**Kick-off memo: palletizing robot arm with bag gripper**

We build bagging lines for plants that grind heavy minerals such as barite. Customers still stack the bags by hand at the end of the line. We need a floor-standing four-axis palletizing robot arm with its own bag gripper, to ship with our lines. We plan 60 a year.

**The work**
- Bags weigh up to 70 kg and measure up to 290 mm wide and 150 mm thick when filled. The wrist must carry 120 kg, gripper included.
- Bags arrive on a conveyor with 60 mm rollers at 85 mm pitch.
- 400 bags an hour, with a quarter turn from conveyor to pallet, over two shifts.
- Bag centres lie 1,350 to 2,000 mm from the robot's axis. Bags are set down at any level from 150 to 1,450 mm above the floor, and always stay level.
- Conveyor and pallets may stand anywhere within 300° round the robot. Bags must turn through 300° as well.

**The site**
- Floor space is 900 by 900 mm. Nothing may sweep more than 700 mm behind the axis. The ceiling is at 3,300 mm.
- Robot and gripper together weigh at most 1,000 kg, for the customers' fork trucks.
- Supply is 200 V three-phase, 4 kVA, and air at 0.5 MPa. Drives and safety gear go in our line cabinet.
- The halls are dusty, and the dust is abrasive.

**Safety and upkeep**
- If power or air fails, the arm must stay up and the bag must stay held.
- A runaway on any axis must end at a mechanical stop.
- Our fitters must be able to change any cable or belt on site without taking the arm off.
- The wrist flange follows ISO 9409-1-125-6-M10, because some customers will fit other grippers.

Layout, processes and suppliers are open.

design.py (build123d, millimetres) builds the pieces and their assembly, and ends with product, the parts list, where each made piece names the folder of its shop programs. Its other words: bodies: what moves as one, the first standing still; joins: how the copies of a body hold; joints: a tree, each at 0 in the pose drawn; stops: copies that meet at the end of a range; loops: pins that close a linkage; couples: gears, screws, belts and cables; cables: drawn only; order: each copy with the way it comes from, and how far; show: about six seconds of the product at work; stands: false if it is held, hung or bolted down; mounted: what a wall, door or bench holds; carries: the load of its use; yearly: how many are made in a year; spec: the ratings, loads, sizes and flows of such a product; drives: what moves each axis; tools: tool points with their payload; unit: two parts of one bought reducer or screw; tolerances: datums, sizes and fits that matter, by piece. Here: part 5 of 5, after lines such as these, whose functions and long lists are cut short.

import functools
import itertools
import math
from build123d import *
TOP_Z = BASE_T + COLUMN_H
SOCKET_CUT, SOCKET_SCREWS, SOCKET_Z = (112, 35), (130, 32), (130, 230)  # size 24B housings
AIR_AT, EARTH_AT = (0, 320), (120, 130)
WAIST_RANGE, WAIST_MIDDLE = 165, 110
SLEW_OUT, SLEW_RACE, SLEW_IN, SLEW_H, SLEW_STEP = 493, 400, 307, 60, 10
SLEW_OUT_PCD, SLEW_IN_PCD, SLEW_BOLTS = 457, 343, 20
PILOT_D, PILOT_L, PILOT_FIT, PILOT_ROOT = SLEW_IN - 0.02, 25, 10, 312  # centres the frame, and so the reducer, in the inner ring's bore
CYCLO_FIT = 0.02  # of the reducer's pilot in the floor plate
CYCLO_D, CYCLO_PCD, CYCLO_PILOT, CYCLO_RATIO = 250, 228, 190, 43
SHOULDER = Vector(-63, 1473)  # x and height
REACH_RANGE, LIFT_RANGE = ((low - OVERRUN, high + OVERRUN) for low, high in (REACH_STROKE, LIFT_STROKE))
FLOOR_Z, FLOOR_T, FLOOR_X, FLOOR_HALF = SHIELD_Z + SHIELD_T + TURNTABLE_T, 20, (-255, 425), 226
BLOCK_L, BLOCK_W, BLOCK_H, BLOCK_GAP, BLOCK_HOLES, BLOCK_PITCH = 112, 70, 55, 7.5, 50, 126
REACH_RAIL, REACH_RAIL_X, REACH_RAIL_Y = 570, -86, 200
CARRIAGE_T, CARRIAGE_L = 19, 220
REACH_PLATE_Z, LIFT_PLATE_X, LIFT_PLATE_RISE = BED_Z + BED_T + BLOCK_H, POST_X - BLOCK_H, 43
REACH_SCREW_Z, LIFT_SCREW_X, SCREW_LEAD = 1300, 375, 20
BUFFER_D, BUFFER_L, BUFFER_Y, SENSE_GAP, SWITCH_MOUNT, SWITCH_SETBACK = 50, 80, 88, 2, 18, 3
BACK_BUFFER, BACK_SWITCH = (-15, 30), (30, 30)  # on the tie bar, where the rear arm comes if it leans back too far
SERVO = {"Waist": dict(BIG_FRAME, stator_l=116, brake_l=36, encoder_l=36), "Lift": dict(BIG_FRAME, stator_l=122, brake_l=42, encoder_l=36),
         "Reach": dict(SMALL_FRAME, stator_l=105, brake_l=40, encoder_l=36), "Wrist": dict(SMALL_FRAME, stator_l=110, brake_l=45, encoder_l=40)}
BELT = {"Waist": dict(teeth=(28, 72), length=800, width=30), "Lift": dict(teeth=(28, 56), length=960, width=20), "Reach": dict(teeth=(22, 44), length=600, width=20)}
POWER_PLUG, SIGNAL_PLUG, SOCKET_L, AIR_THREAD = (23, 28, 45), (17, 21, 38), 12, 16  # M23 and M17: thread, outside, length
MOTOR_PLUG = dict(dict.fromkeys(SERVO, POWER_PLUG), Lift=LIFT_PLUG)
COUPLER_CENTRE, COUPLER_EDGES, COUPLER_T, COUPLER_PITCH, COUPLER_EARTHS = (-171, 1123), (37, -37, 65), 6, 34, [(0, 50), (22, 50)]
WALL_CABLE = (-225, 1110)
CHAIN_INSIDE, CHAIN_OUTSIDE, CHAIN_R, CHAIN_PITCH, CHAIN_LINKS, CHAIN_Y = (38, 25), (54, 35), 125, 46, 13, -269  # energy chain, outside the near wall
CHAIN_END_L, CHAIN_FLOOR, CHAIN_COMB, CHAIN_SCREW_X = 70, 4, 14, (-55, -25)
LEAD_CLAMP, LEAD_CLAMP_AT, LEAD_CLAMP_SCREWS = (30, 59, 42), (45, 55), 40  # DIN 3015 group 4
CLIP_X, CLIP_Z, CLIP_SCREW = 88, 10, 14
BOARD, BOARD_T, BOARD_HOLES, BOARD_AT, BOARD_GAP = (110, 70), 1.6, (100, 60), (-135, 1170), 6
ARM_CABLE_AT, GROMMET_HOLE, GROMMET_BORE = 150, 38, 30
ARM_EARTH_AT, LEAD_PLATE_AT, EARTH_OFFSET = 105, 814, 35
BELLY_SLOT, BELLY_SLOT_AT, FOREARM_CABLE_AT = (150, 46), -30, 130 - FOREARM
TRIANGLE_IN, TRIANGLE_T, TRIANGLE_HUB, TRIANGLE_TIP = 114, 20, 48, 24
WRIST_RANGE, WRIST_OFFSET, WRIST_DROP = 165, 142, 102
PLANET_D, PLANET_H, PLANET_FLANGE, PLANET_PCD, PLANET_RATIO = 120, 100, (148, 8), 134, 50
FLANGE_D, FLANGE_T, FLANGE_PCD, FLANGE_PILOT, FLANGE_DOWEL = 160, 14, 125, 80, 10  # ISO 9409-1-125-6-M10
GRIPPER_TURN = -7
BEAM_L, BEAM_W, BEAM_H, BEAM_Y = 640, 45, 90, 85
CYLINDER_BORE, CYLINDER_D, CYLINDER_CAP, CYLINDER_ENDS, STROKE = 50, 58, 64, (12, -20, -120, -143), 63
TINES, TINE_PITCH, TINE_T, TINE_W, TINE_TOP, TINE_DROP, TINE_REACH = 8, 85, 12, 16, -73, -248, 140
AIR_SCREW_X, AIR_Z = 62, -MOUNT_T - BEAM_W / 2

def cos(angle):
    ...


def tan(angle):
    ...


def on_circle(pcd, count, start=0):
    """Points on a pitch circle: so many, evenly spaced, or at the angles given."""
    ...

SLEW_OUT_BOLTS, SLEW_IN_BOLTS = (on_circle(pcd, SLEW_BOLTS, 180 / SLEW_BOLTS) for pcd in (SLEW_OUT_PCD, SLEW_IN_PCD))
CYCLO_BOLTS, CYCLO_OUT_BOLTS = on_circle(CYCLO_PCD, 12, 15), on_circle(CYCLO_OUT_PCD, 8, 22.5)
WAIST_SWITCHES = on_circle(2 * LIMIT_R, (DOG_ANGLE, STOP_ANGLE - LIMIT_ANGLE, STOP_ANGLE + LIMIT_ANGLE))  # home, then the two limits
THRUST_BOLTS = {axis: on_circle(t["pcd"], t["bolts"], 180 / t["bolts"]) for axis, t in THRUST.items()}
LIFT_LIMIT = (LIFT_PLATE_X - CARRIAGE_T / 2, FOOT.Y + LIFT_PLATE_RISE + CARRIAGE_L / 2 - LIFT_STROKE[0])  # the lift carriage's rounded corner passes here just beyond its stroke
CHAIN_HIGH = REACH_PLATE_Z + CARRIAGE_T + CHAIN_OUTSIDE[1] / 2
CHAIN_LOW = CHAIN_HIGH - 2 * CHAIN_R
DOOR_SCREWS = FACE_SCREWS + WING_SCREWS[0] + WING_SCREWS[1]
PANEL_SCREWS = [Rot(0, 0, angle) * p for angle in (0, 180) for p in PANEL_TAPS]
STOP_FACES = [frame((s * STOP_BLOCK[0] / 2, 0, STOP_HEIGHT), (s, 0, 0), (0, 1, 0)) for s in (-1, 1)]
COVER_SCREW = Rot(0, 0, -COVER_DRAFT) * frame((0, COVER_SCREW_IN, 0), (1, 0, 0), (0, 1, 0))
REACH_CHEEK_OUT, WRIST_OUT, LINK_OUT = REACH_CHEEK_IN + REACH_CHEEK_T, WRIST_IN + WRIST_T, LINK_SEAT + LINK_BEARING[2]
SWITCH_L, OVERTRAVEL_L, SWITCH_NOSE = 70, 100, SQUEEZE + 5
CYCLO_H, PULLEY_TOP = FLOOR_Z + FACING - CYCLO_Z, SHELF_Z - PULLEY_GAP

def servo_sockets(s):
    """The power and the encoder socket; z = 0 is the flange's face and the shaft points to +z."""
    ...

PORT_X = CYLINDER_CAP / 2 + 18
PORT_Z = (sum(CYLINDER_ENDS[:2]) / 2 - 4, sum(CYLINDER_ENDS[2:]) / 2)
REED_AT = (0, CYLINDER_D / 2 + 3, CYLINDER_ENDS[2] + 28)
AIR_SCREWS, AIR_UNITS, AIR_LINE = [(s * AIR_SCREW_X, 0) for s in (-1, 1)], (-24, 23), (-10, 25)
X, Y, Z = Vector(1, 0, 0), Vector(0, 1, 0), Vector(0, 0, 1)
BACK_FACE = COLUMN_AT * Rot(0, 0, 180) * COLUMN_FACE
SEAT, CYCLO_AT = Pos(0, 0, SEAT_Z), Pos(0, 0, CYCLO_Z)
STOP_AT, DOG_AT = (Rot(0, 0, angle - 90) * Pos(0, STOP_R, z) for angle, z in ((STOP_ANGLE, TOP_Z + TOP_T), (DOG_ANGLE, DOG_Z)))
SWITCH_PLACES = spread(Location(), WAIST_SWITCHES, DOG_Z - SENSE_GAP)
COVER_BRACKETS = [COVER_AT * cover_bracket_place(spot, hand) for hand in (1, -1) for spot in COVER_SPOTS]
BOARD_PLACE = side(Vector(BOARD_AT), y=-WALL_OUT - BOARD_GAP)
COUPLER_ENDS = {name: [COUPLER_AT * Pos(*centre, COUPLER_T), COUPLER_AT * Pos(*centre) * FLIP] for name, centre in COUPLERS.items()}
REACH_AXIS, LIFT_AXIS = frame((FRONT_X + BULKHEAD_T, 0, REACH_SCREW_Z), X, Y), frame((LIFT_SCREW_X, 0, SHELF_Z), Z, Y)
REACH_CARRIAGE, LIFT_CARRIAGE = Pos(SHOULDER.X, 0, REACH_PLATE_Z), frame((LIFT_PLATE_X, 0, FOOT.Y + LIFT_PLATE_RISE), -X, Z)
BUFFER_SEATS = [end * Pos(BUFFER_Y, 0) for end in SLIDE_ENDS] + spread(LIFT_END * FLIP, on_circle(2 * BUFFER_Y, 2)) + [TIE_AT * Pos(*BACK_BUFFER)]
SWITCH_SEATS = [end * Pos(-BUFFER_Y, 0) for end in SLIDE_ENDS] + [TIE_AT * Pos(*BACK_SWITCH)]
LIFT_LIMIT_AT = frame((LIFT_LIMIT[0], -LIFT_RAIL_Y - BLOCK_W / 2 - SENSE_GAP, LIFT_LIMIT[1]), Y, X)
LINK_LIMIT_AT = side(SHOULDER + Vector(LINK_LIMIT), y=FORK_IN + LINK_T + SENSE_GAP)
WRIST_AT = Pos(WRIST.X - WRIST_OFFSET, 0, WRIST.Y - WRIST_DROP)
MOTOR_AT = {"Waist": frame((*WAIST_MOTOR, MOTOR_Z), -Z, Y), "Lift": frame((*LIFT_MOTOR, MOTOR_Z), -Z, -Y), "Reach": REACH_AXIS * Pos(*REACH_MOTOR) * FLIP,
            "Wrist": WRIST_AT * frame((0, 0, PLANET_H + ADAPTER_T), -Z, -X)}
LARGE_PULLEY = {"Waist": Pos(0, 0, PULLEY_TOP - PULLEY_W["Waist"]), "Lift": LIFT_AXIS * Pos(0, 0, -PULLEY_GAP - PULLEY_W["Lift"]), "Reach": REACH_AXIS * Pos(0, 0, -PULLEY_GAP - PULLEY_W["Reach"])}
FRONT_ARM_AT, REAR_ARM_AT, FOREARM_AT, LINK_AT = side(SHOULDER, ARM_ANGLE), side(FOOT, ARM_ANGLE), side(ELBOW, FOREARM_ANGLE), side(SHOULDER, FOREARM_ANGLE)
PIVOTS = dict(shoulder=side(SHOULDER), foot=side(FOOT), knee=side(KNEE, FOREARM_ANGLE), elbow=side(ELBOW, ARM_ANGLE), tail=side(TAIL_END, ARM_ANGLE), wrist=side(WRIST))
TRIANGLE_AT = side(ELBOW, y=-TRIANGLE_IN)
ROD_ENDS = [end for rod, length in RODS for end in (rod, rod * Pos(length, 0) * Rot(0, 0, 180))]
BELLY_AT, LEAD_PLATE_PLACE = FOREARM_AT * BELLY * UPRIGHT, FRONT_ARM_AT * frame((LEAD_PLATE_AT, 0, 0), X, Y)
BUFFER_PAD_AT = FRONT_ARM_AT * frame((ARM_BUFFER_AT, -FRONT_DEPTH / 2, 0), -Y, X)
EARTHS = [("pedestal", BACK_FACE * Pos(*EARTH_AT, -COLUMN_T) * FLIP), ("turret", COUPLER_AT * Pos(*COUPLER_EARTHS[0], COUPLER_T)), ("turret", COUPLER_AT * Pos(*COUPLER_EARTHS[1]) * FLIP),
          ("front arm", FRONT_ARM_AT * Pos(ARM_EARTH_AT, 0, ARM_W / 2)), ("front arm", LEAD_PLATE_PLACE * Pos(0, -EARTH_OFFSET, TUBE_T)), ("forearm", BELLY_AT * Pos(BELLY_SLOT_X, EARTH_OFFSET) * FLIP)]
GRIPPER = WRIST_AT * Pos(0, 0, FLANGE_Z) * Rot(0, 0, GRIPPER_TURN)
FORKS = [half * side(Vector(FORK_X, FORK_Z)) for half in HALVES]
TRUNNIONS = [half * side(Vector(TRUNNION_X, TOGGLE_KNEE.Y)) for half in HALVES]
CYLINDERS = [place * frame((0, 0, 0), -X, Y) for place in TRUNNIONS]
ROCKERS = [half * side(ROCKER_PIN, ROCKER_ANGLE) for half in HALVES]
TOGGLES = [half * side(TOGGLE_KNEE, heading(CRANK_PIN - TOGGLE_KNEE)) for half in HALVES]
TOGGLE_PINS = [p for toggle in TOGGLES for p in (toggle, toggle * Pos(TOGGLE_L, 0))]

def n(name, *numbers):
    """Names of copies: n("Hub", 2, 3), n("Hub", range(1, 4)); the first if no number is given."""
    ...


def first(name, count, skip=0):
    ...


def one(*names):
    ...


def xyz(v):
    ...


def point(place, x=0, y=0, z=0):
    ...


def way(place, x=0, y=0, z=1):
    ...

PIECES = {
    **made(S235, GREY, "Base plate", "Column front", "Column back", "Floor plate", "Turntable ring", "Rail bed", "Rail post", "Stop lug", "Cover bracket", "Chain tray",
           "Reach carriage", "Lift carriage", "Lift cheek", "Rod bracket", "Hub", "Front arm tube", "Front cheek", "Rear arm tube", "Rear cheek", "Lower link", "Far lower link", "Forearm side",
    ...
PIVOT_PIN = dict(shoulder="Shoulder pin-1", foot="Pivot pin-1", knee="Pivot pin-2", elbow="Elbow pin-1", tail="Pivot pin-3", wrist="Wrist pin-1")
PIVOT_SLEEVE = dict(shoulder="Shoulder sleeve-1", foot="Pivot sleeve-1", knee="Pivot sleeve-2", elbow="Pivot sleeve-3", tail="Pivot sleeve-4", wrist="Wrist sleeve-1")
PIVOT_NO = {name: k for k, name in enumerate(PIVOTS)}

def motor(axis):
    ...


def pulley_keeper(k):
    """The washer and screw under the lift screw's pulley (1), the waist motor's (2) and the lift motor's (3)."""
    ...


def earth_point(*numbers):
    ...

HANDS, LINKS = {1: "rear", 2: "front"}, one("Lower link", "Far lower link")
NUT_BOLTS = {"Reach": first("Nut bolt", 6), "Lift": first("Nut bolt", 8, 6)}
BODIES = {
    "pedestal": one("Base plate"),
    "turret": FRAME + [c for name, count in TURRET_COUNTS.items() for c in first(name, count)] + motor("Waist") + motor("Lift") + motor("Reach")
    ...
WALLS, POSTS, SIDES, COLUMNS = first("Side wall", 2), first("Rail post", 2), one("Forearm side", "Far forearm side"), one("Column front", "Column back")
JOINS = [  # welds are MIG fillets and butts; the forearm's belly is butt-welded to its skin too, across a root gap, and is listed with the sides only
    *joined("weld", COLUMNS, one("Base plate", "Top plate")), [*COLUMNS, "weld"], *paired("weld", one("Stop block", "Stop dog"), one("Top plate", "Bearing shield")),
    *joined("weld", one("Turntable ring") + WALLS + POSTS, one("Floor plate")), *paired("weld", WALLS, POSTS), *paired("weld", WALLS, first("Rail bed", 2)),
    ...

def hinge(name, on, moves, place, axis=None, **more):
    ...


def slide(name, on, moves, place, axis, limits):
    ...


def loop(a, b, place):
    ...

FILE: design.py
JOINTS = [
    hinge("waist", "pedestal", "turret", SEAT * Pos(0, 0, SLEW_H / 2), range=[WAIST_MIDDLE - WAIST_RANGE, WAIST_MIDDLE + WAIST_RANGE]),
    # The slides run from buffer to buffer. The controller stops them short by OVERRUN, and keeps them inside this outline of (reach, lift), clear of the corners where links would meet
    # and of the cover's nose, which the open forks would touch:
    # (-107, -160), (-107, -80), (-100, -70), (-100, 10), (-50, 80), (-30, 235), (40, 235), (100, 200), (153, 115), (153, -265), (-45, -265), (-70, -205).
    # Should it fail to, the near low corner is barred by the links' limit switch and toe, the near high corner by the switch and buffer on the tie bar,
    # the far high corner by the links' limit switch and flag, and both far ones by the arm's buffer. Any of the switches stops both slides
    slide("reach", "turret", "reach carriage", REACH_CARRIAGE, -X, REACH_RANGE),
    slide("lift", "turret", "lift carriage", LIFT_CARRIAGE, -Z, LIFT_RANGE),
    # The linkage's hinges have no range of their own: the slides move them through the loops.
    hinge("shoulder", "reach carriage", "front arm", PIVOTS["shoulder"]),
    hinge("elbow", "front arm", "forearm", PIVOTS["elbow"]),
    hinge("wrist pitch", "forearm", "wrist bracket", PIVOTS["wrist"]),
    hinge("wrist", "wrist bracket", "gripper", WRIST_AT, range=[-WRIST_RANGE - GRIPPER_TURN, WRIST_RANGE - GRIPPER_TURN]),
    hinge("foot", "lift carriage", "rear arm", PIVOTS["foot"]),
    hinge("link", "reach carriage", "lower link", PIVOTS["shoulder"]),
    hinge("triangle", "front arm", "triangle", TRIANGLE_AT * Pos(0, 0, TRIANGLE_T / 2)),
    hinge("rear rod", "reach carriage", "rear rod", ROD_ENDS[2]),
    hinge("front rod", "triangle", "front rod", ROD_ENDS[1]),
    hinge("waist input", "turret", "waist input", CYCLO_AT * Pos(0, 0, CYCLO_H)),
    hinge("reach screw", "turret", "reach screw", REACH_AXIS),
    hinge("lift screw", "turret", "lift screw", LIFT_AXIS),
    *[hinge(f"{axis.lower()} rotor", "turret", f"{axis.lower()} rotor", MOTOR_AT[axis], way(LARGE_PULLEY[axis])) for axis in BELT],
    hinge("wrist rotor", "wrist bracket", "wrist rotor", MOTOR_AT["Wrist"], xyz(Z)),
    *[hinge(f"{hand} fork", "gripper", f"{hand} fork", FORKS[k - 1]) for k, hand in HANDS.items()],
    *[hinge(f"{hand} trunnion", "gripper", f"{hand} cylinder", TRUNNIONS[k - 1]) for k, hand in HANDS.items()],
    *[hinge(f"{hand} rocker", "gripper", f"{hand} rocker", ROCKERS[k - 1]) for k, hand in HANDS.items()],
    *[hinge(f"{hand} toggle", f"{hand} rocker", f"{hand} toggle", TOGGLES[k - 1]) for k, hand in HANDS.items()],
    *[slide(f"{hand} cylinder", f"{hand} cylinder", f"{hand} piston", CYLINDERS[k - 1], way(CYLINDERS[k - 1]), (0, STROKE)) for k, hand in HANDS.items()],
]


def put(copies, origin=None, travel=60, **more):
    step = {"put": [copies] if isinstance(copies, str) else copies, **more}
    return {**step, "from": xyz(origin), "travel": travel} if origin is not None else step


def moved(copies, *path):
    return put(copies, path=[xyz(move) for move in path])

def group(name, steps, *placing):
    return [{"group": name, "steps": steps}, put("@" + name, *placing)]


def along(copies, places, travel=40):
    """Each comes in along its own +z."""
    return [put(c, way(p), travel) for c, p in zip(copies, places)]


def in_turn(copies, origin, travel=30):
    return [put(c, origin, travel) for c in copies]


def hub_steps(*names):
    return [step for j, out in ((1, -Y), (2, Y)) for step in (
        *(put(n("Taper bearing cone", 2 * PIVOT_NO[name] + j) + n("Taper bearing cup", 2 * PIVOT_NO[name] + j), out, 40) for name in names),
        put([c for name in names for c in n("Lip seal", 2 * PIVOT_NO[name] + j)], out, 20))]


def pin_steps(name):
    k = PIVOT_NO[name]
    return [put(PIVOT_PIN[name], -Y, 230), put(first("Pin screw with thread lock", 4, 4 * k), -Y, 30), put(PIVOT_SLEEVE[name], Y, 60), put(n("Pivot locknut", k + 1), Y, 20), put(n("Grease nipple", k + 1), Y, 15)]


def servo_unit(axis):
    return motor(axis) + one(f"{axis} motor rotor")


def big_motor_group(axis, k):
    return {"group": f"{axis} drive", "steps": [put(f"{axis} motor plate-1"), put(servo_unit(axis), Z, 100), put(first("Motor bolt", 4, 4 * k - 4), Z, 40), put(f"{axis} motor pulley-1", -Z),
                                                put(n("Set screw with thread lock", k), way(MOTOR_AT[axis], 0, -1, 0), 40), *in_turn(pulley_keeper(k + 1), -Z)]}


def screw_group(axis, up, *more):
    return {"group": f"{axis} spindle", "steps": [put(one(f"{axis} ball screw", f"{axis} ball nut")), put(f"{axis} nut bracket-1", -up, 480), put(NUT_BOLTS[axis], up, 40),
                                                  put(one(f"{axis} thrust bearing inner", f"{axis} thrust bearing outer"), -up, 120), put(f"{axis} locknut-1", -up, 80), *more]}


def fork_steps(k):
    hand, fork = HANDS[k], FORKS[k - 1]
    out, inward, up = Vector(way(fork)), Vector(way(fork, -1, 0, 0)), Z
    sides = ((2 * k - 1, out), (2 * k, -out))
    hangers = [{"group": f"hanger {j}", "steps": [put(n("Hanger plate", j)), put(n("Hanger tube", j), -Z), put(n("Trunnion lug", j), -v), put(n("Bearing plate", j), v)]} for j, v in sides]
    comb = {"group": f"{hand} comb", "steps": [put(first("Comb bar", 2, 2 * k - 2)), put(first("Tine", TINES, TINES * (k - 1)), inward)]}
    bushed = [{"group": f"{hand} {name}", "steps": [put(n(name, k)), put(n("Toggle bush", j), out, 20), put(n("Toggle bush", j + 1), -out, 20)]} for name, j in (("Rocker", 4 * k - 3), ("Crank", 4 * k - 1))]
    steps = [put(n("Fork shaft", k)), put(n("Crank key", k), up, 20), put(f"@{hand} Crank", out, 260), put(n("Set screw with thread lock", 6 + k), inward, 30),
             put([f"{name}-{k}" for name in ("Cylinder head", "Cylinder barrel", "Cylinder cap", "Piston rod")], -inward), put(f"@{hand} Rocker", up),
             *[put(n("Toggle link", j), v, 20) for j, v in sides], put(first("Clevis pin", 2, 2 * k - 2), out), put(first("Circlip", 2, 2 * k - 2), -out, 20)]
    for j, v in sides:
        steps += [put(f"@hanger {j}", v, 240), put(n("Fork bearing inner", j) + n("Fork bearing outer", j), v, 50), put(n("Support ring", j), v, 30), put(n("Key", j), up, 20),
                  put(n("Lever", j), v, 30), put(n("End washer", j + 1), v, 20), put(n("End screw with thread lock", j + 1), v, 30)]
    steps += [put(first("Rocker spacer", 2, 2 * k - 2), up, 40), put(n("Rocker pin", k), out, 120), put(n("Circlip", 4 + k), -out, 20)]
    return hangers + bushed + [comb, {"group": f"{hand} fork unit", "steps": steps + [put(f"@{hand} comb", inward), put(first("Comb bolt", 4, 4 * k - 4), inward, 40)]}]


def rod_end_group(j, way, *pin):
    return {"group": f"rod end {j}", "steps": [put(n("Rod end", j) + n("Rod end inner", j)), put(n("Rod nut", j), way, 40), *in_turn(pin, Y, 65)]}


def rod_nuts(*numbers):
    return [put(n(name, *numbers), -Y, 20) for name in ("Rod pin washer", "Rod pin nut with thread lock")]


ARM_WAY, BEHIND_ARM, OVER_FOREARM = Vector(way(FRONT_ARM_AT, 1, 0, 0)), Vector(way(BUFFER_PAD_AT)), Vector(way(FOREARM_AT, 0, 1, 0))
FOREARM_WAY, BEAM_WAY, ACROSS = Vector(way(FOREARM_AT, 1, 0, 0)), Vector(way(GRIPPER, 1, 0, 0)), Vector(way(GRIPPER, 0, 1, 0))
ORDER = [
    put("Base plate-1"), put("Column back-1", Z), put("Column front-1", Z, 820), put("Top plate-1", Z), put("Stop block-1", Z),
    put(first("Base connector", 2), Y), put(first("Connector screw", 8), Y, 20), put("Air coupling-1", Y, 30), put("Earth lug-1", -Y, 20), put("Earth screw-1", -Y, 20),
    put("Flex plate-1", Z), put(first("Flex screw with thread lock", 12), Z, 25), put(one("Slewing outer ring", "Slewing inner ring"), Z, 80), put(first("Outer ring bolt", SLEW_BOLTS), Z, 90),
    put(one("Waist reducer casing", "Waist reducer output", "Waist reducer input"), Z, 100),
    *in_turn(one("Home switch") + first("Waist limit switch", 2), -Z, 60), *[moved(n("Waist switch nut", k + 1), Z * -200, -Vector(p), Y * -400) for k, p in enumerate(WAIST_SWITCHES)],
    *along(first("Crush cup", 2) + first("Cup screw with thread lock", 2), [STOP_AT * face for face in STOP_FACES] * 2, 60), put("Zero mark-1", Z, 20), put(first("Mark screw", 2), Z, 25),
    *group("shield", [put("Bearing shield-1"), put("Stop dog-1", -Z), put("Zero pointer-1", -Z, 20), put("Pointer screw-1", Z, 40)], Z, 220),
    *group("frame", [put("Floor plate-1"), put("Turntable ring-1", -Z), put(POSTS, Z), put("Shelf-1", -X, 100), put("Side wall-1", -Y), put("Side wall-2", Y), put("Bulkhead-1", -X), put("Tie bar-1", X),
                     put(first("Stop lug", 2), Z, 110), put(first("Rail bed", 2), Z), put(one("Buffer lug", "Switch lug"), Z), put("Coupling plate-1", X), put(first("Cover bracket", 5), -Y, 70), put(first("Cover bracket", 5, 5), Y, 70)], Z, 150),
    *[moved(f"{name}-{k + 1}", Z * 190, -Vector(p), Z * 850) for name, points in (("Inner ring bolt", SLEW_IN_BOLTS), ("Reducer casing bolt", CYCLO_BOLTS)) for k, p in enumerate(points)],
    put(first("Reducer output washer", 8), -Z, 30), put(first("Reducer output bolt", 8), -Z, 50),
    put("Waist pulley-1", Z), put("Set screw with thread lock-4", -Y, 70), put(first("Motor post", 5) + n("Motor post", 7), Z, 900), moved(n("Motor post", 6), Z * 125, Y * -20, Z * 775),
    moved(first("Motor post", 2, 7), Z * 5, Y * -300),
    # With a motor slack in its slots, its endless belt passes flat under its pulley; the waist's then drops over the large pulley, and the lift's pulley rises into its two.
    big_motor_group("Waist", 1), put("@Waist drive", Z, 420), put("Waist belt-1", in_place="threaded"), put(first("Post washer", 4), Z, 900), put(first("Post bolt", 4), Z, 900),
    *[moved(copies, X * 210, Z * -20, X * 135, Y * 300) for copies in (servo_unit("Reach"), first("Reach motor bolt", 4))], put(first("Reach motor washer", 4), -X, 20), put(first("Reach motor nut", 4), -X, 20),
    moved("Signal plug-3", Z * -45, X * -300), moved("Power plug-2", Z * -35, X * -200), big_motor_group("Lift", 2), put("@Lift drive", Y, 260),
    *[step for name in ("Post washer", "Post bolt") for step in (put(n(name, 5, 7), Z, 900), moved(n(name, 6), Z * 125, Y * -20, Z * 775))],
    moved("Lift power plug-1", X * -15, Z * 600), put("Signal plug-2", -X, 15),
    put("Reach motor pulley-1", -X, 40), put("Set screw with thread lock-3", Z, 30),
    put(first("Reach rail", 2), Z), put(first("Rail screw", 14), Z, 50), put(first("Lift rail", 2), -X, 40), put(first("Rail screw", 20, 14), -X, 50),
    put(n("Reach block", 3, 4), -X, 440), put(n("Reach block", 1, 2), -X, 320), put(n("Lift block", 1, 2), Z, 560), put(n("Lift block", 3, 4), Z, 440),
    screw_group("Reach", X), moved("@Reach spindle", X * 62, Z * 200), *[moved(n("Reach bearing bolt", k + 1), X * 50, Y * x, Z * 250) for k, (x, _) in enumerate(THRUST_BOLTS["Reach"])],
    put("Reach pulley-1", -X, 40), put("Set screw with thread lock-6", -Z, 60),
    screw_group("Lift", Z, put(one("End bearing inner", "End bearing outer"), Z, 30)), moved("@Lift spindle", Z * 85, X * -110, Z * 850), *in_turn(n("Lift bearing bolt", 1, 4, 5, 6, 7, 8), Z, 60),
    moved(n("Lift bearing bolt", 2, 3), Z * 60, X * -90, Z * 850),
    *[put(c, in_place="threaded") for c in one("Reach belt") + first("Lift belt", 2)], put("Lift pulley-1", -Z), put("Set screw with thread lock-5", X, 80), *in_turn(pulley_keeper(1), -Z),
    put("End shim-1", Z), put("End support-1", Z, 130), put(first("End support bolt", 2), -X, 80),
    moved("Bundle plate-1", Z * 5, X * 10, Y * -350), put("Bundle bush-1", Z, 30), *[moved(first(name, 2, 7), Z * 125, Y * -300) for name in ("Post washer", "Post bolt")],
    put(one("Power feed-through") + first("Signal feed-through", 2) + n("Air coupling", 2) + n("Earth lug", 2), X, 40), put("Earth screw-2", X, 20), *in_turn(earth_point(3), -X, 20),
    *along(first("Overtravel switch", 3), SWITCH_SEATS, 30), *along(first("Switch nut", 3), SWITCH_SEATS, 85), *along(first("Slide buffer", 5), BUFFER_SEATS, 25),
    put("Lift limit switch-1", -Y, 45), put("Limit switch nut-1", -Y, 50),
    # Each carriage is bolted to its blocks over a shim that is ground to the gap. The bracket's bolts are tightened with the nut near the fixed bearing; then the dowels' holes are drilled and reamed.
    put("Reach shim-1", Z, 20), put("Lift shim-1", -X, 20),
    *group("reach carriage", [put("Reach carriage-1"), put(first("Reach cheek", 2) + one("Rod bracket"), Z), put("Link limit switch-1", Y, 30), put("Limit switch nut-2", Y, 55)], Z),
    put(first("Block screw", 16), Z, 30), put(first("Bracket bolt", 4), Z, 40), put(first("Bracket dowel", 2), Z, 40),
    *group("lift carriage", [put("Lift carriage-1"), put(first("Lift cheek", 2), -X)], Z, 560), put(first("Block screw", 16, 16), -X, 30),
    put(first("Bracket bolt", 4, 4), -X, 40), put(first("Bracket dowel", 2, 2), -X, 40), put("Overtravel switch-4", -X, 30), put("Switch nut-4", -X, 85), put("Slide buffer-6", -X, 25),
    rod_end_group(3, ARM_WAY, "Rod pin-2"), {"group": "rod foot", "steps": [put("@rod end 3"), put("Rod spacer-3", -Y, 45)]}, put("@rod foot", Y, 40), *rod_nuts(3),
    *[{"group": f"link {k}", "steps": [put(LINKS[k - 1]), put(n("Link bearing inner", k) + n("Link bearing outer", k), v, 30)]} for k, v in ((1, -Y), (2, Y))],
    *group("rear arm", [put("Rear arm tube-1"), *in_turn(first("Rear diaphragm", 2), ARM_WAY, 120), put(n("Hub", 2, 3), -Y, 120), put("Rear cheek-1", -Y), put("Rear cheek-2", Y), *hub_steps("foot", "knee"), put("@link 1", -Y),
                        put("Link tie-1", Y), put("Tie screw with thread lock-1", -Y, 35), put("@link 2", Y), put("Tie screw with thread lock-2", Y, 35), *pin_steps("knee")], ARM_WAY, 400), *pin_steps("foot"),
    *group("front arm", [put("Front arm tube-1"), put("Front diaphragm-1", ARM_WAY, 120), put("Hub-1", -Y, 120), put("Front cheek-1", -Y), put("Front cheek-2", Y), put("Lead plate-1", ARM_WAY, 350), put("Buffer pad-1", BEHIND_ARM),
                         *hub_steps("shoulder"), put("Link spacer-1", -Y, 20), put("Link spacer-2", Y, 20), put("Grommet-1", -Y, 20), put("Grommet-3", ARM_WAY, 20), put("Arm buffer-1", BEHIND_ARM, 20),
                         *in_turn(earth_point(4), -Y), *in_turn(earth_point(5), ARM_WAY)], ARM_WAY, 300), *pin_steps("shoulder"),
    *group("forearm", [put("Far forearm side-1"), put("Forearm skin-1", -Y), put("Forearm belly-1", -Y, 100), put("Forearm side-1", -Y), put(n("Hub", 4, 5, 6), -Y, 120), *hub_steps("elbow", "tail", "wrist"),
                       put("Grommet-2", Y, 20), *in_turn(one("Slot liner") + earth_point(6), way(BELLY_AT, z=-1))], OVER_FOREARM, 250), *pin_steps("elbow"), *pin_steps("tail"),
    {"group": "mount", "steps": [put("Gripper mount-1"), put(first("Hose clip", 2), Z, 20), put(first("Clip screw with thread lock", 2), Z, 20)]},
    *group("wrist", [put("Wrist floor-1"), put("Wrist web-1", Z), put("Wrist plate-1", -Y), put("Far wrist plate-1", Y), put("Wrist rod pin-1", Y),
                     put(one("Wrist reducer casing", "Wrist reducer output", "Wrist reducer input"), -Z, 130),
                     put(first("Wrist reducer bolt", 6), -Z, 35), put("Motor adapter-1", Z, 160), put(first("Adapter screw with thread lock", 4), Z, 30), put(servo_unit("Wrist"), Z, 200), put(first("Wrist motor bolt", 4), Z, 35),
                     put("Tool flange-1", -Z, 20), put(first("Flange bolt", 6), -Z, 55), put("Dowel-1", -Z, 20), put("@mount", -Z, 20), put(first("Mount bolt", 6), -Z, 35),
                     put("Lead clamp-1", Y, 30), put(first("Clamp screw", 2), Y)], -X, 200), *pin_steps("wrist"),
    rod_end_group(4, -ARM_WAY, "Rod pin-3"), *group("rear rod", [put("Rear rod-1"), put("@rod end 4", ARM_WAY, 40)], ARM_WAY, 150),
    put("Rod spacer-1", -Y, 45), rod_end_group(1, FOREARM_WAY), rod_end_group(2, -FOREARM_WAY, "Rod pin-1"),
    *group("front rod", [put("Front rod-1"), put("@rod end 1", -FOREARM_WAY, 40), put("@rod end 2", FOREARM_WAY, 40)], -Y), put(n("Rod spacer", 2, 4), -Y, 45),
    *group("triangle", [put("Triangle-1"), put("Triangle boss-1", Y), put(one("Boss bearing inner", "Boss bearing outer"), Y, 30), put("Triangle spacer-1", -Y, 30),
                        put(one("Triangle bearing inner", "Triangle bearing outer"), -Y, 30), put("Triangle cap-1", -Y, 20), put(first("Cap screw", 6), -Y, 30)], -Y),
    put("End washer-1", -Y, 20), put("End screw with thread lock-1", -Y, 30), *rod_nuts(1, 2, 4),
    *fork_steps(1), *fork_steps(2),
    *group("gripper", [put(first("Beam", 2)), put(n("Slot nut", 1, 2, 9, 11, 13, 16), -BEAM_WAY, 290), put(n("Slot nut", 10, 12), -BEAM_WAY, 100), put(n("Slot nut", 3, 4, 5, 7, 14, 15), BEAM_WAY, 290),
                       put(n("Slot nut", 6, 8), BEAM_WAY, 100), put(n("Beam cap", 1, 3), -BEAM_WAY, 20), put(n("Beam cap", 2, 4), BEAM_WAY, 20), put("@rear fork unit", -Z, 100), put("@front fork unit", -Z, 100),
                       put(first("Hanger bolt", 8), -Z, 35), put(one("Air unit", "Air gauge") + first("Air bowl", 2), -ACROSS), put(first("Air bolt with thread lock", 2), -ACROSS, 25), put("Valve-1", ACROSS),
                       put(first("Air bolt with thread lock", 2, 2), ACROSS, 25)], -Z), *[moved(n("Beam bolt", k, k + 2), Z * 35, ACROSS * s) for k, s in ((1, -150), (2, 150))],
    *in_turn(n("Power plug", 1, 4) + n("Signal plug", 1, 5, 7), X, 15), put(n("Power plug", 3) + n("Signal plug", 4), Y, 15),
    *[moved(copy, X * -15, Z * 120, X * 150, Y * -200) for copy in ("Power plug-5", "Signal plug-6")], moved("Signal plug-8", X * -15, Z * 85, X * 150, Y * -200),
    put("Wall bush-1", -Y, 20), put("Chain tray-1", -Y), put(first("Tray screw with thread lock", 2), -Y, 25), put(first("Energy chain end", 2), -Y), put(first("Chain screw with thread lock", 4), Z, 45),
    put(first("Board spacer", 4), -Y, 20), put("Signal board-1", -Y, 20), put(first("Board screw", 4), -Y, 25),
    *group("door", [put("Service door-1"), put("Rating plate-1", -Y, 20), put(first("Rivet", 4), -Y, 15)], -Y), *along(first("Door screw", 10), DOOR_SCREWS, 15),
    put("Side panel-1", X), put("Side panel-2", -X), *along(first("Panel screw", 12), PANEL_SCREWS, 15),
    put("Near cover-1", -Y, 350), put("Far cover-1", Y, 350), *along(first("Cover screw", 10), [b * COVER_SCREW for b in COVER_BRACKETS], 20),
]

# ---------------------------------------------------------------- cables

BEND_RATIO, TUBE_RING = 3.6, 19
POWER, SIGNAL, SENSOR, EARTH, HOSE = "#d9650f plastic", "#2c7a45 plastic", "#55585c plastic", "#a8b820 plastic", "black rubber"
TERMINALS = {"J1": (-21, -27, -1), "J6": (27, -27, -1), **{name: (15 * k - 37.5, 27, 1) for k, name in enumerate(("J5", "J8", "J4", "J7", "J2", "J3"))}}  # x, y and the way each faces


def on(body, *points, place=Location()):
    return [(body, (place * Pos(*p)).position) for p in points]


def lead(d, finish, course):
    """Rounds the corners on each body; from one body to the next the cable hangs free."""
    through = []
    for body, stretch in itertools.groupby(course, lambda stop: stop[0]):
        points = [p for _, p in stretch]
        ways = [(b - a).normalized() for a, b in zip(points, points[1:])]
        stops = [(p + s * v * BEND_RATIO * d * tan(a.get_angle(b) / 2), v) for p, a, b in zip(points[1:], ways, ways[1:]) for s, v in ((-1, a), (1, b)) if a.get_angle(b) > 1]
        through += [[body, xyz(p), xyz(v)] for p, v in [(points[0], ways[0]), *stops, (points[-1], ways[-1])]]
    return {"d": d, "finish": finish, "through": through}


def beside(course, offset):
    """A course that runs parallel to another."""
    ways = [(b - a).normalized() for (_, a), (_, b) in zip(course, course[1:])]
    out = [(course[0][0], course[0][1] + Vector(offset))]
    for (body, p), a, b in zip(course[1:], ways, ways[1:] + ways[-1:]):
        out.append((body, out[-1][1] + a * ((p - out[-1][1]).dot(a + b) / a.dot(a + b))))
    return out


def riser(socket, angle, top, depth=14):
    """From the base's connectors up the column, where it twists, and through the reducer's tube."""
    (x, y), = on_circle(2 * TUBE_RING, [angle])
    return on("pedestal", (*socket, -depth), (*socket, -110), place=BACK_FACE) + on("turret", (x, y, TOP_Z - 30), (x, y, top))


def plug_end(axis, k):
    return on("wrist bracket" if axis == "Wrist" else "turret", (0, 0, (MOTOR_PLUG[axis], SIGNAL_PLUG)[k][2]), place=MOTOR_AT[axis] * servo_sockets(SERVO[axis])[k])


def plug_way(axis, k, ahead):
    (body, end), = plug_end(axis, k)
    return [(body, end + Vector(way(MOTOR_AT[axis] * servo_sockets(SERVO[axis])[k])) * ahead), (body, end)]


def terminal(name, ahead):
    x, y, s = TERMINALS[name]
    return on("turret", (x, y + s * ahead, BOARD_T + 4), (x, y + s * 4, BOARD_T + 4), place=BOARD_PLACE)


def switch_tail(k, back):
    return on("turret", *[(0, 0, BUFFER_L - SWITCH_SETBACK - OVERTRAVEL_L - z) for z in (0, back)], place=SWITCH_SEATS[k])


def waist_switch_lead(k, x):
    return on("pedestal", (0, 0, -SWITCH_L), (0, 0, -150), place=SWITCH_PLACES[k]) + on("pedestal", (x, 400, -60), (x, SOCKET_Z[1], -60), (x, SOCKET_Z[1], -14), place=BACK_FACE)


def cylinder_hose(k, port):
    s, y, x = 3 - 2 * k, BEAM_Y + BEAM_W / 2 + 66, 140 + 12 * port
    return lead(6, HOSE, on("gripper", (s * (11 + 11 * port), y - 34, AIR_Z - 8 * port), (s * (11 + 11 * port), y, AIR_Z - 8 * port), (s * (x - 50), y, AIR_Z), (s * x, y - 10, -10), (s * x, 40, -10),
                            (s * 205, 16 - 16 * port, -10), (s * 230, 16 - 16 * port, -34), (s * 245, 16 - 16 * port, -36), place=GRIPPER)
                + on(f"{HANDS[k]} cylinder", *[(PORT_X, 0, PORT_Z[0] + 25)] * port, *[(PORT_X, 18 * (-1) ** k, z) for z in (40, -30)] * (1 - port), *[(PORT_X, 0, PORT_Z[1] + 45)] * (1 - port),
                     (PORT_X, 0, PORT_Z[1 - port] + 11), place=CYLINDERS[k - 1]))


def reed_lead(k):
    s, y = 3 - 2 * k, BEAM_Y + BEAM_W / 2 + 18
    return lead(3, SENSOR, on(f"{HANDS[k]} cylinder", REED_AT, (0, REED_AT[1], -70), (PORT_X - 5, REED_AT[1], -30), (PORT_X - 5, REED_AT[1], 10), place=CYLINDERS[k - 1])
                + on("gripper", (s * 235, -s * 30, -40), (s * 205, -s * 30, -12), (s * 165, -s * 30, -12), (s * 165, y, -12), (s * 110, y, AIR_Z), (s * 52, y, AIR_Z), place=GRIPPER))


def coupler(name, end, ahead):
    """From so far in front of a coupling's plug into it; end 0 faces the waist's tube, end 1 the arm."""
    length = dict(power=(POWER_PLUG[2],) * 2, air=(24, 16 - COUPLER_T)).get(name, (SIGNAL_PLUG[2],) * 2)[end]
    return on("turret", (0, 0, length + ahead), (0, 0, length), place=COUPLER_ENDS[name][end])


def earth(k, ahead):
    body, place = EARTHS[k]
    return on(body, (0, 0, 8 + ahead), (0, 0, 8), place=place)


CHAIN_START = SHOULDER.X + CARRIAGE_L / 2
CHAIN_TURN = (CHAIN_LINKS * CHAIN_PITCH - math.pi * CHAIN_R + CHAIN_START) / 2
WALL_COURSE = on("turret", (WALL_CABLE[0] + 45, COUPLER_CENTRE[0], WALL_CABLE[1]), (WALL_CABLE[0], COUPLER_CENTRE[0], WALL_CABLE[1]), (WALL_CABLE[0], CHAIN_Y, WALL_CABLE[1]),
                 (WALL_CABLE[0] + 55, CHAIN_Y, WALL_CABLE[1]), (-CHAIN_END_L - 35, CHAIN_Y, CHAIN_LOW), (-CHAIN_END_L, CHAIN_Y, CHAIN_LOW))
ARM_SLACK = [(-200 - 105 * k, 15 + (-1) ** k * 40, (-1) ** k * 26) for k in range(5)]  # lies free in the forearm, and the elbow draws on it
ARM_COURSE = (on("front arm", (ARM_CABLE_AT - 55, 0, 108), (ARM_CABLE_AT, 0, 86), (ARM_CABLE_AT, 0, 0), (LEAD_PLATE_AT - 40, 0, 0), (LEAD_PLATE_AT + 15, 0, 0), place=FRONT_ARM_AT)
              + on("forearm", (-72, -70, 0), (-72, 0, 0), *ARM_SLACK, (FOREARM_CABLE_AT + 150, 0, 0), (FOREARM_CABLE_AT, 0, 0), (FOREARM_CABLE_AT, 0, -100), place=FOREARM_AT))
ARM_LEADS = dict(power=(-6, -6), gripper=(-6, 6), encoder=(6, -6), air=(6, 6))  # across and up, at the coupling plate
CLAMP_Y, CLAMP_Z, COIL_AT, COIL_PITCH = WRIST_OUT + LEAD_CLAMP[2] / 2, LEAD_CLAMP_AT[1], (-14, 135), 26


def in_chain(dy, dz, beyond=CHAIN_END_L + CHAIN_COMB):
    """Along the energy chain, from its fixed end to its moving one, and so far beyond that; dz is up in its lower run."""
    y = CHAIN_Y + dy
    return on("turret", (0, y, CHAIN_LOW + dz), (CHAIN_TURN, y, CHAIN_LOW + dz)) + on("reach carriage", (CHAIN_TURN, y, CHAIN_HIGH - dz), (CHAIN_START - beyond, y, CHAIN_HIGH - dz))


def to_carriage(across, up):
    return beside(WALL_COURSE, (0, across, up)) + in_chain(-across, up)


def arm_lead(name, dy, dz):
    """From the coupling plate through the wall and the energy chain, past the shoulder, through both arms and into the wrist's clamp."""
    across, up = ARM_LEADS[name]
    course = coupler(name, 1, 16)[::-1] + to_carriage(across, up) + beside(ARM_COURSE, way(FRONT_ARM_AT * Rot(0, 22, 0), 0, -up, across))
    return course + on("wrist bracket", (125, CLAMP_Y + 22 + dy, CLAMP_Z + dz), (80, CLAMP_Y + dy, CLAMP_Z + dz), place=WRIST_AT)


def coil(dy, dz, quarters):
    """A self-retracting coil gives the wrist its 330 degrees."""
    across = 2 * (COIL_AT[1] - CLAMP_Y - dy) / cos(45)
    turns = on_circle(across, [-135 - 90 * k for k in range(quarters)])
    return on("wrist bracket", *[(COIL_AT[0] + x, COIL_AT[1] + y, CLAMP_Z + dz - k * COIL_PITCH / 4) for k, (x, y) in enumerate(turns)],
              (COIL_AT[0], COIL_AT[1] + turns[-1][1], CLAMP_Z + dz - quarters * COIL_PITCH / 4), place=WRIST_AT)


def link_limit_lead():
    """Round the carriage's front edge, and back through the chain."""
    x, y, z = SHOULDER.X - CARRIAGE_L / 2 - 4, -REACH_RAIL_Y - BLOCK_W / 2 - 4, REACH_PLATE_Z + CARRIAGE_T / 2
    across, board_x = CHAIN_Y + 15, BOARD_AT[0] + TERMINALS["J8"][0]
    tail = on("reach carriage", (0, 0, -SWITCH_L), (0, 0, -SWITCH_L - 18), place=LINK_LIMIT_AT)
    (_, bend) = tail[1]
    edge = on("reach carriage", (x, bend.Y, bend.Z), (x, bend.Y, z), (x, y, z), (SHOULDER.X - 45, y, z), (SHOULDER.X, across, CHAIN_HIGH))
    return tail + edge + in_chain(15, 0)[::-1] + on("turret", (-105, across, CHAIN_LOW), (-105, across, 1250), (board_x, -232, 1250)) + terminal("J8", 20)


def filter_hose(s):
    """Between a clip and the air unit's port on that side: the filter's inlet at -1, the lubricator's outlet at +1."""
    return on("gripper", (s * CLIP_X, -120, CLIP_Z), (s * CLIP_X, -132, AIR_Z + AIR_LINE[0]), (s * 45, -132, AIR_Z + AIR_LINE[0]), place=GRIPPER)


# Supply, from the controller's cabinet, at the two base connectors:
#   200 V three-phase from four servo drives, held together to 3.8 of the 4 kVA, with PE to each motor and to the column's earth screw, and 6 mm2 from there to the frame, the front arm and the forearm;
#   24 V 5 A for the brakes; 24 V 1 A for sensors and valve, fused on the signal board; 5 V 0.3 A for each encoder; air at 0.5 MPa.
# Drive 1: waist motor, 14 A rated and 27 A at the limited peak, and its brake, 0.8 A: 4 x 2.5 + 2 x 1 mm2, 12 across.
# Drive 2: reach motor, 8 A and 24 A, brake 0.8 A: 4 x 1.5 + 2 x 1 mm2, 11 across.
# Drive 3: lift motor, 17 A and 46 A, brake 1.4 A: 4 x 4 + 2 x 1 mm2, 14 across, on a 70 A plug; the other motors' plugs bear 30 A.
# Drive 4: wrist motor, 4.5 A and 13 A, brake 0.8 A: 4 x 1 + 2 x 0.5 mm2, 9 across.
# Each absolute encoder, with its motor's thermal protector, goes to its drive on four shielded pairs, 7 across, and the waist's home and two limit switches straight to the signal connector.
# Signal board: J1 takes the 12-core trunk to the controller's inputs and outputs; J5 and J2 the reach slide's outer and inner switch, J3 and J4 the lift's lower and upper one;
#   J7 the switch behind the rear arm, in series with J2's, and J8 the links' switch, in series with J4's; all six open when they trip;
#   J6 the gripper's two valve coils, two reed switches and pressure switch.
# The stop buttons, gate switches and safety relay are in the cabinet: they, and the eight limit switches, take the torque off all drives and the 24 V off the brakes; the valve stays as it is.
#   A key switch there, while it is held, lets a slide creep past its limit switch onto its buffers, and then lets off its brake, before its belts are changed.
# The wrist's power, encoder and gripper leads and the air hose part at the coupling plate, and cross the reach stroke in an energy chain. The switches' leads are tied to the frame, which isn't drawn
CABLES = [
    lead(12, POWER, riser((-12, SOCKET_Z[0]), 222, 1082) + plug_way("Waist", 0, 45)),
    lead(14, POWER, riser((12, SOCKET_Z[0]), 151, 1094) + on("turret", (-100, 62, 1160)) + plug_way("Lift", 0, 56)),
    lead(11, POWER, riser((-36, SOCKET_Z[0]), 110, 1112) + on("turret", (-60, 115, 1095), (-140, 125, 1040)) + plug_way("Reach", 0, 42)),
    lead(7, SIGNAL, riser((-30, SOCKET_Z[1]), 189, 1080) + plug_way("Waist", 1, 70)),
    lead(7, SIGNAL, riser((-15, SOCKET_Z[1]), 55, 1080) + on("turret", (-25, 90, 1248)) + plug_way("Lift", 1, 37)),
    lead(7, SIGNAL, riser((0, SOCKET_Z[1]), 80, 1127) + on("turret", (-45, 125, 1115), (-110, 125, 1070)) + plug_way("Reach", 1, 30)),
    lead(9, POWER, riser((36, SOCKET_Z[0]), 352, 1120) + coupler("power", 0, 48)),
    lead(7, SIGNAL, riser((15, SOCKET_Z[1]), 322, 1098) + coupler("encoder", 0, 28)),
    lead(8, HOSE, riser(AIR_AT, 292, 1140, 16) + coupler("air", 0, 32)),
    lead(6, SENSOR, terminal("J6", 51)[::-1] + on("turret", (22, -232, 1092)) + coupler("gripper", 0, 28)),
    lead(9, POWER, arm_lead("power", 6, 6) + on("wrist bracket", (-15, CLAMP_Y + 6, CLAMP_Z + 6), place=WRIST_AT) + plug_way("Wrist", 0, 46)),
    lead(7, SIGNAL, arm_lead("encoder", -6, 6) + on("wrist bracket", (-45, CLAMP_Y - 6, CLAMP_Z + 6), (-22, 140, 200), place=WRIST_AT) + plug_way("Wrist", 1, 31)),
    lead(8, HOSE, arm_lead("air", -6, -6) + coil(-6, -6, 12) + on("gripper", (-CLIP_X, 30, CLIP_Z), place=GRIPPER) + filter_hose(-1)),
    lead(6, SENSOR, arm_lead("gripper", 6, -6) + coil(6, -6, 10) + on("gripper", (20, 126, 8), (20, 126, AIR_Z + 18), place=GRIPPER)),
    lead(9, SENSOR, riser((30, SOCKET_Z[1]), 262, 1104) + on("turret", (8, -120, 1096), (20, -236, 1062), (BOARD_AT[0] + TERMINALS["J1"][0], -236, 1062)) + terminal("J1", 20)),
    lead(4, SENSOR, switch_tail(0, 22) + on("turret", (-381, -110, 1204), (-381, -233, 1204), (-260, -233, 1228)) + terminal("J5", 31)),
    lead(4, SENSOR, switch_tail(1, 20) + on("turret", (186, -BUFFER_Y, 1232), (140, -180, 1232), (140, -232, 1232)) + terminal("J2", 35)),
    lead(4, SENSOR, switch_tail(2, 38) + on("turret", (215, -185, 985), (150, -185, 1100), (125, -185, 1225), (125, -232, 1225)) + terminal("J3", 28)),
    lead(4, SENSOR, switch_tail(3, 16) + on("turret", (444, -BACK_SWITCH[0], 1700), (432, -BUFFER_Y, 1300), (432, -232, 1300), (250, -232, 1239)) + terminal("J7", 42)),
    lead(4, SENSOR, on("turret", (0, 0, -SWITCH_L), (0, 0, -SWITCH_L - 15), place=LIFT_LIMIT_AT) + on("turret", (LIFT_LIMIT[0], -277, 1760), (LIFT_LIMIT[0], -232, 1650), (LIFT_LIMIT[0], -232, 1290), (250, -232, 1246))
         + terminal("J4", 49)),
    lead(4, SENSOR, link_limit_lead()),
    lead(CHAIN_OUTSIDE[1], "black plastic", in_chain(0, 0, 0)),  # the energy chain's links, drawn as a round sleeve
    *[lead(4, SENSOR, waist_switch_lead(k, x)) for k, x in enumerate((45, -50, -42))],
    lead(5, EARTH, on("pedestal", (50, SOCKET_Z[0], -14), (50, SOCKET_Z[0], -50), place=BACK_FACE) + earth(0, 36)),
    lead(5, EARTH, earth(0, 24)[::-1] + riser((46, SOCKET_Z[0] - 5), 24, COUPLER_CENTRE[1] + COUPLER_EARTHS[0][1], 38) + earth(1, 36)),  # tied to the connector's rail with the others
    lead(5, EARTH, earth(2, 30)[::-1] + to_carriage(12, 0) + on("front arm", (ARM_EARTH_AT - 25, -20, 113), place=FRONT_ARM_AT) + earth(3, 30)),
    lead(5, EARTH, earth(4, 20)[::-1] + on("front arm", (LEAD_PLATE_AT + 70, 45, -EARTH_OFFSET), (LEAD_PLATE_AT + 120, -45, -EARTH_OFFSET), place=FRONT_ARM_AT) + earth(5, 25)),
    lead(8, HOSE, filter_hose(1)[::-1] + on("gripper", (CLIP_X, 190, CLIP_Z), (0, 190, AIR_Z + 8), (0, 139, AIR_Z + 8), place=GRIPPER)),
    *[cylinder_hose(k, port) for k in HANDS for port in (0, 1)],
    *[reed_lead(k) for k in HANDS],
]

product = {
    "name": "Four-axis palletizing robot arm with bag gripper",
    "yearly": 60,
    "pieces": PIECES,
    "bodies": BODIES,
    "joins": JOINS,
    "joints": JOINTS,
    "loops": [loop("rear arm", "forearm", PIVOTS["tail"]), loop("lower link", "rear arm", PIVOTS["knee"]), loop("rear rod", "triangle", ROD_ENDS[3]), loop("front rod", "wrist bracket", ROD_ENDS[0]),
              *[loop(f"{hand} {body}", f"{hand} toggle", pin) for k, hand in HANDS.items() for body, pin in zip(("piston", "fork"), TOGGLE_PINS[2 * k - 2:])]],
    "stops": [{"joint": "reach", "at": REACH_RANGE[1], "between": ["Reach nut bracket-1", "Slide buffer-1"]}, {"joint": "reach", "at": REACH_RANGE[0], "between": ["Reach nut bracket-1", "Slide buffer-2"]},
              {"joint": "lift", "at": LIFT_RANGE[1], "between": ["Lift nut bracket-1", "Slide buffer-3"]},
              *[{"joint": "lift", "at": LIFT_RANGE[0], "between": ["Lift nut bracket-1", c]} for c in n("Slide buffer", 4, 5)],
              *[{"joint": f"{hand} cylinder", "at": end, "between": [f"Piston rod-{k}", f"{cap}-{k}"]} for k, hand in HANDS.items() for end, cap in ((0, "Cylinder cap"), (STROKE, "Cylinder head"))]],
    "couples": [{"follows": "waist input", "drive": "waist", "ratio": CYCLO_RATIO, "between": ["Waist reducer input-1", "Waist reducer output-1"], "unit": True},
                *[{"follows": f"{axis.lower()} screw", "drive": axis.lower(), "ratio": 360 / SCREW_LEAD, "between": one(f"{axis} ball screw", f"{axis} ball nut"), "unit": True} for axis in ("Reach", "Lift")],
                *[{"follows": f"{axis.lower()} rotor", "drive": shaft, "between": one(f"{axis} motor pulley", f"{axis} pulley"), "belt": f"{axis} belt-{k}"}
                  for axis, shaft, k in (("Waist", "waist input", 1), ("Lift", "lift screw", 1), ("Lift", "lift screw", 2), ("Reach", "reach screw", 1))],
                {"follows": "wrist rotor", "drive": "wrist", "ratio": PLANET_RATIO, "between": ["Wrist reducer input-1", "Wrist reducer output-1"], "unit": True}],

    # Servo torque through belt and reducer or screw, less their losses; the controller holds the peaks to these figures. The cylinders give 825 N closing and 980 N opening.
    "drives": [{"joint": "waist", "by": one("Waist motor stator", "Waist motor rotor"), "rated": 1170, "peak": 2300, "speed": 120, "brake": True},
               {"joint": "reach", "by": one("Reach motor stator", "Reach motor rotor"), "rated": 3950, "peak": 12000, "speed": 300, "brake": True},
               {"joint": "lift", "by": one("Lift motor stator", "Lift motor rotor"), "rated": 9250, "peak": 25000, "speed": 375, "brake": True},
               {"joint": "wrist", "by": one("Wrist motor stator", "Wrist motor rotor"), "rated": 160, "peak": 400, "speed": 300, "brake": True},
               *[{"joint": f"{hand} cylinder", "by": [f"Cylinder barrel-{k}", f"Piston rod-{k}"], "rated": 825, "peak": 980, "speed": 300} for k, hand in HANDS.items()]],
    "tools": [{"on": "Tool flange-1", "at": point(GRIPPER), "payload_kg": 70}],  # in the forks; the drives are sized for this and the 58 kg gripper, a little over the rated 120 kg
    "tolerances": {"Turntable ring": {"features": [{"at": [PILOT_D / 2, 0, PILOT_FIT / 2 - PILOT_L], "size": "h6", "position": 0.03}]},
                   "Floor plate": {"features": [{"at": [(CYCLO_PILOT + CYCLO_FIT) / 2, 0, FLOOR_T / 2], "size": "H7", "position": 0.03}]},
                   "together": [["Reach nut bracket", "Reach carriage"], ["Lift nut bracket", "Lift carriage"]]},
    "cables": CABLES,
    "order": ORDER,
    "show": [{"move": {"lift": -200, "reach": 70, "rear cylinder": STROKE, "front cylinder": STROKE}, "seconds": 1.2},
             {"move": {"rear cylinder": 0, "front cylinder": 0}, "seconds": 0.5},
             {"move": {"lift": 90, "reach": 0}, "seconds": 1.1},
             {"move": {"waist": 90, "wrist": -83, "reach": 80, "lift": 30}, "seconds": 1.6},
             {"move": {"lift": -90}, "seconds": 0.6},
             {"move": {"rear cylinder": STROKE, "front cylinder": STROKE}, "seconds": 0.5},
             {"move": {"waist": 0, "wrist": 0, "reach": 0, "lift": 0, "rear cylinder": 0, "front cylinder": 0}, "seconds": 1.6}],
    "stands": False,
    "mounted": ["Base plate-1"],
    "carries": [{"on": first("Tine", 2 * TINES), "newtons": 690}],
    "spec": {"grams": 800000,
             "volts": 200, "watts": 4000, "mates": [["Tool flange-1", f"PCD {FLANGE_PCD}"]]},
}
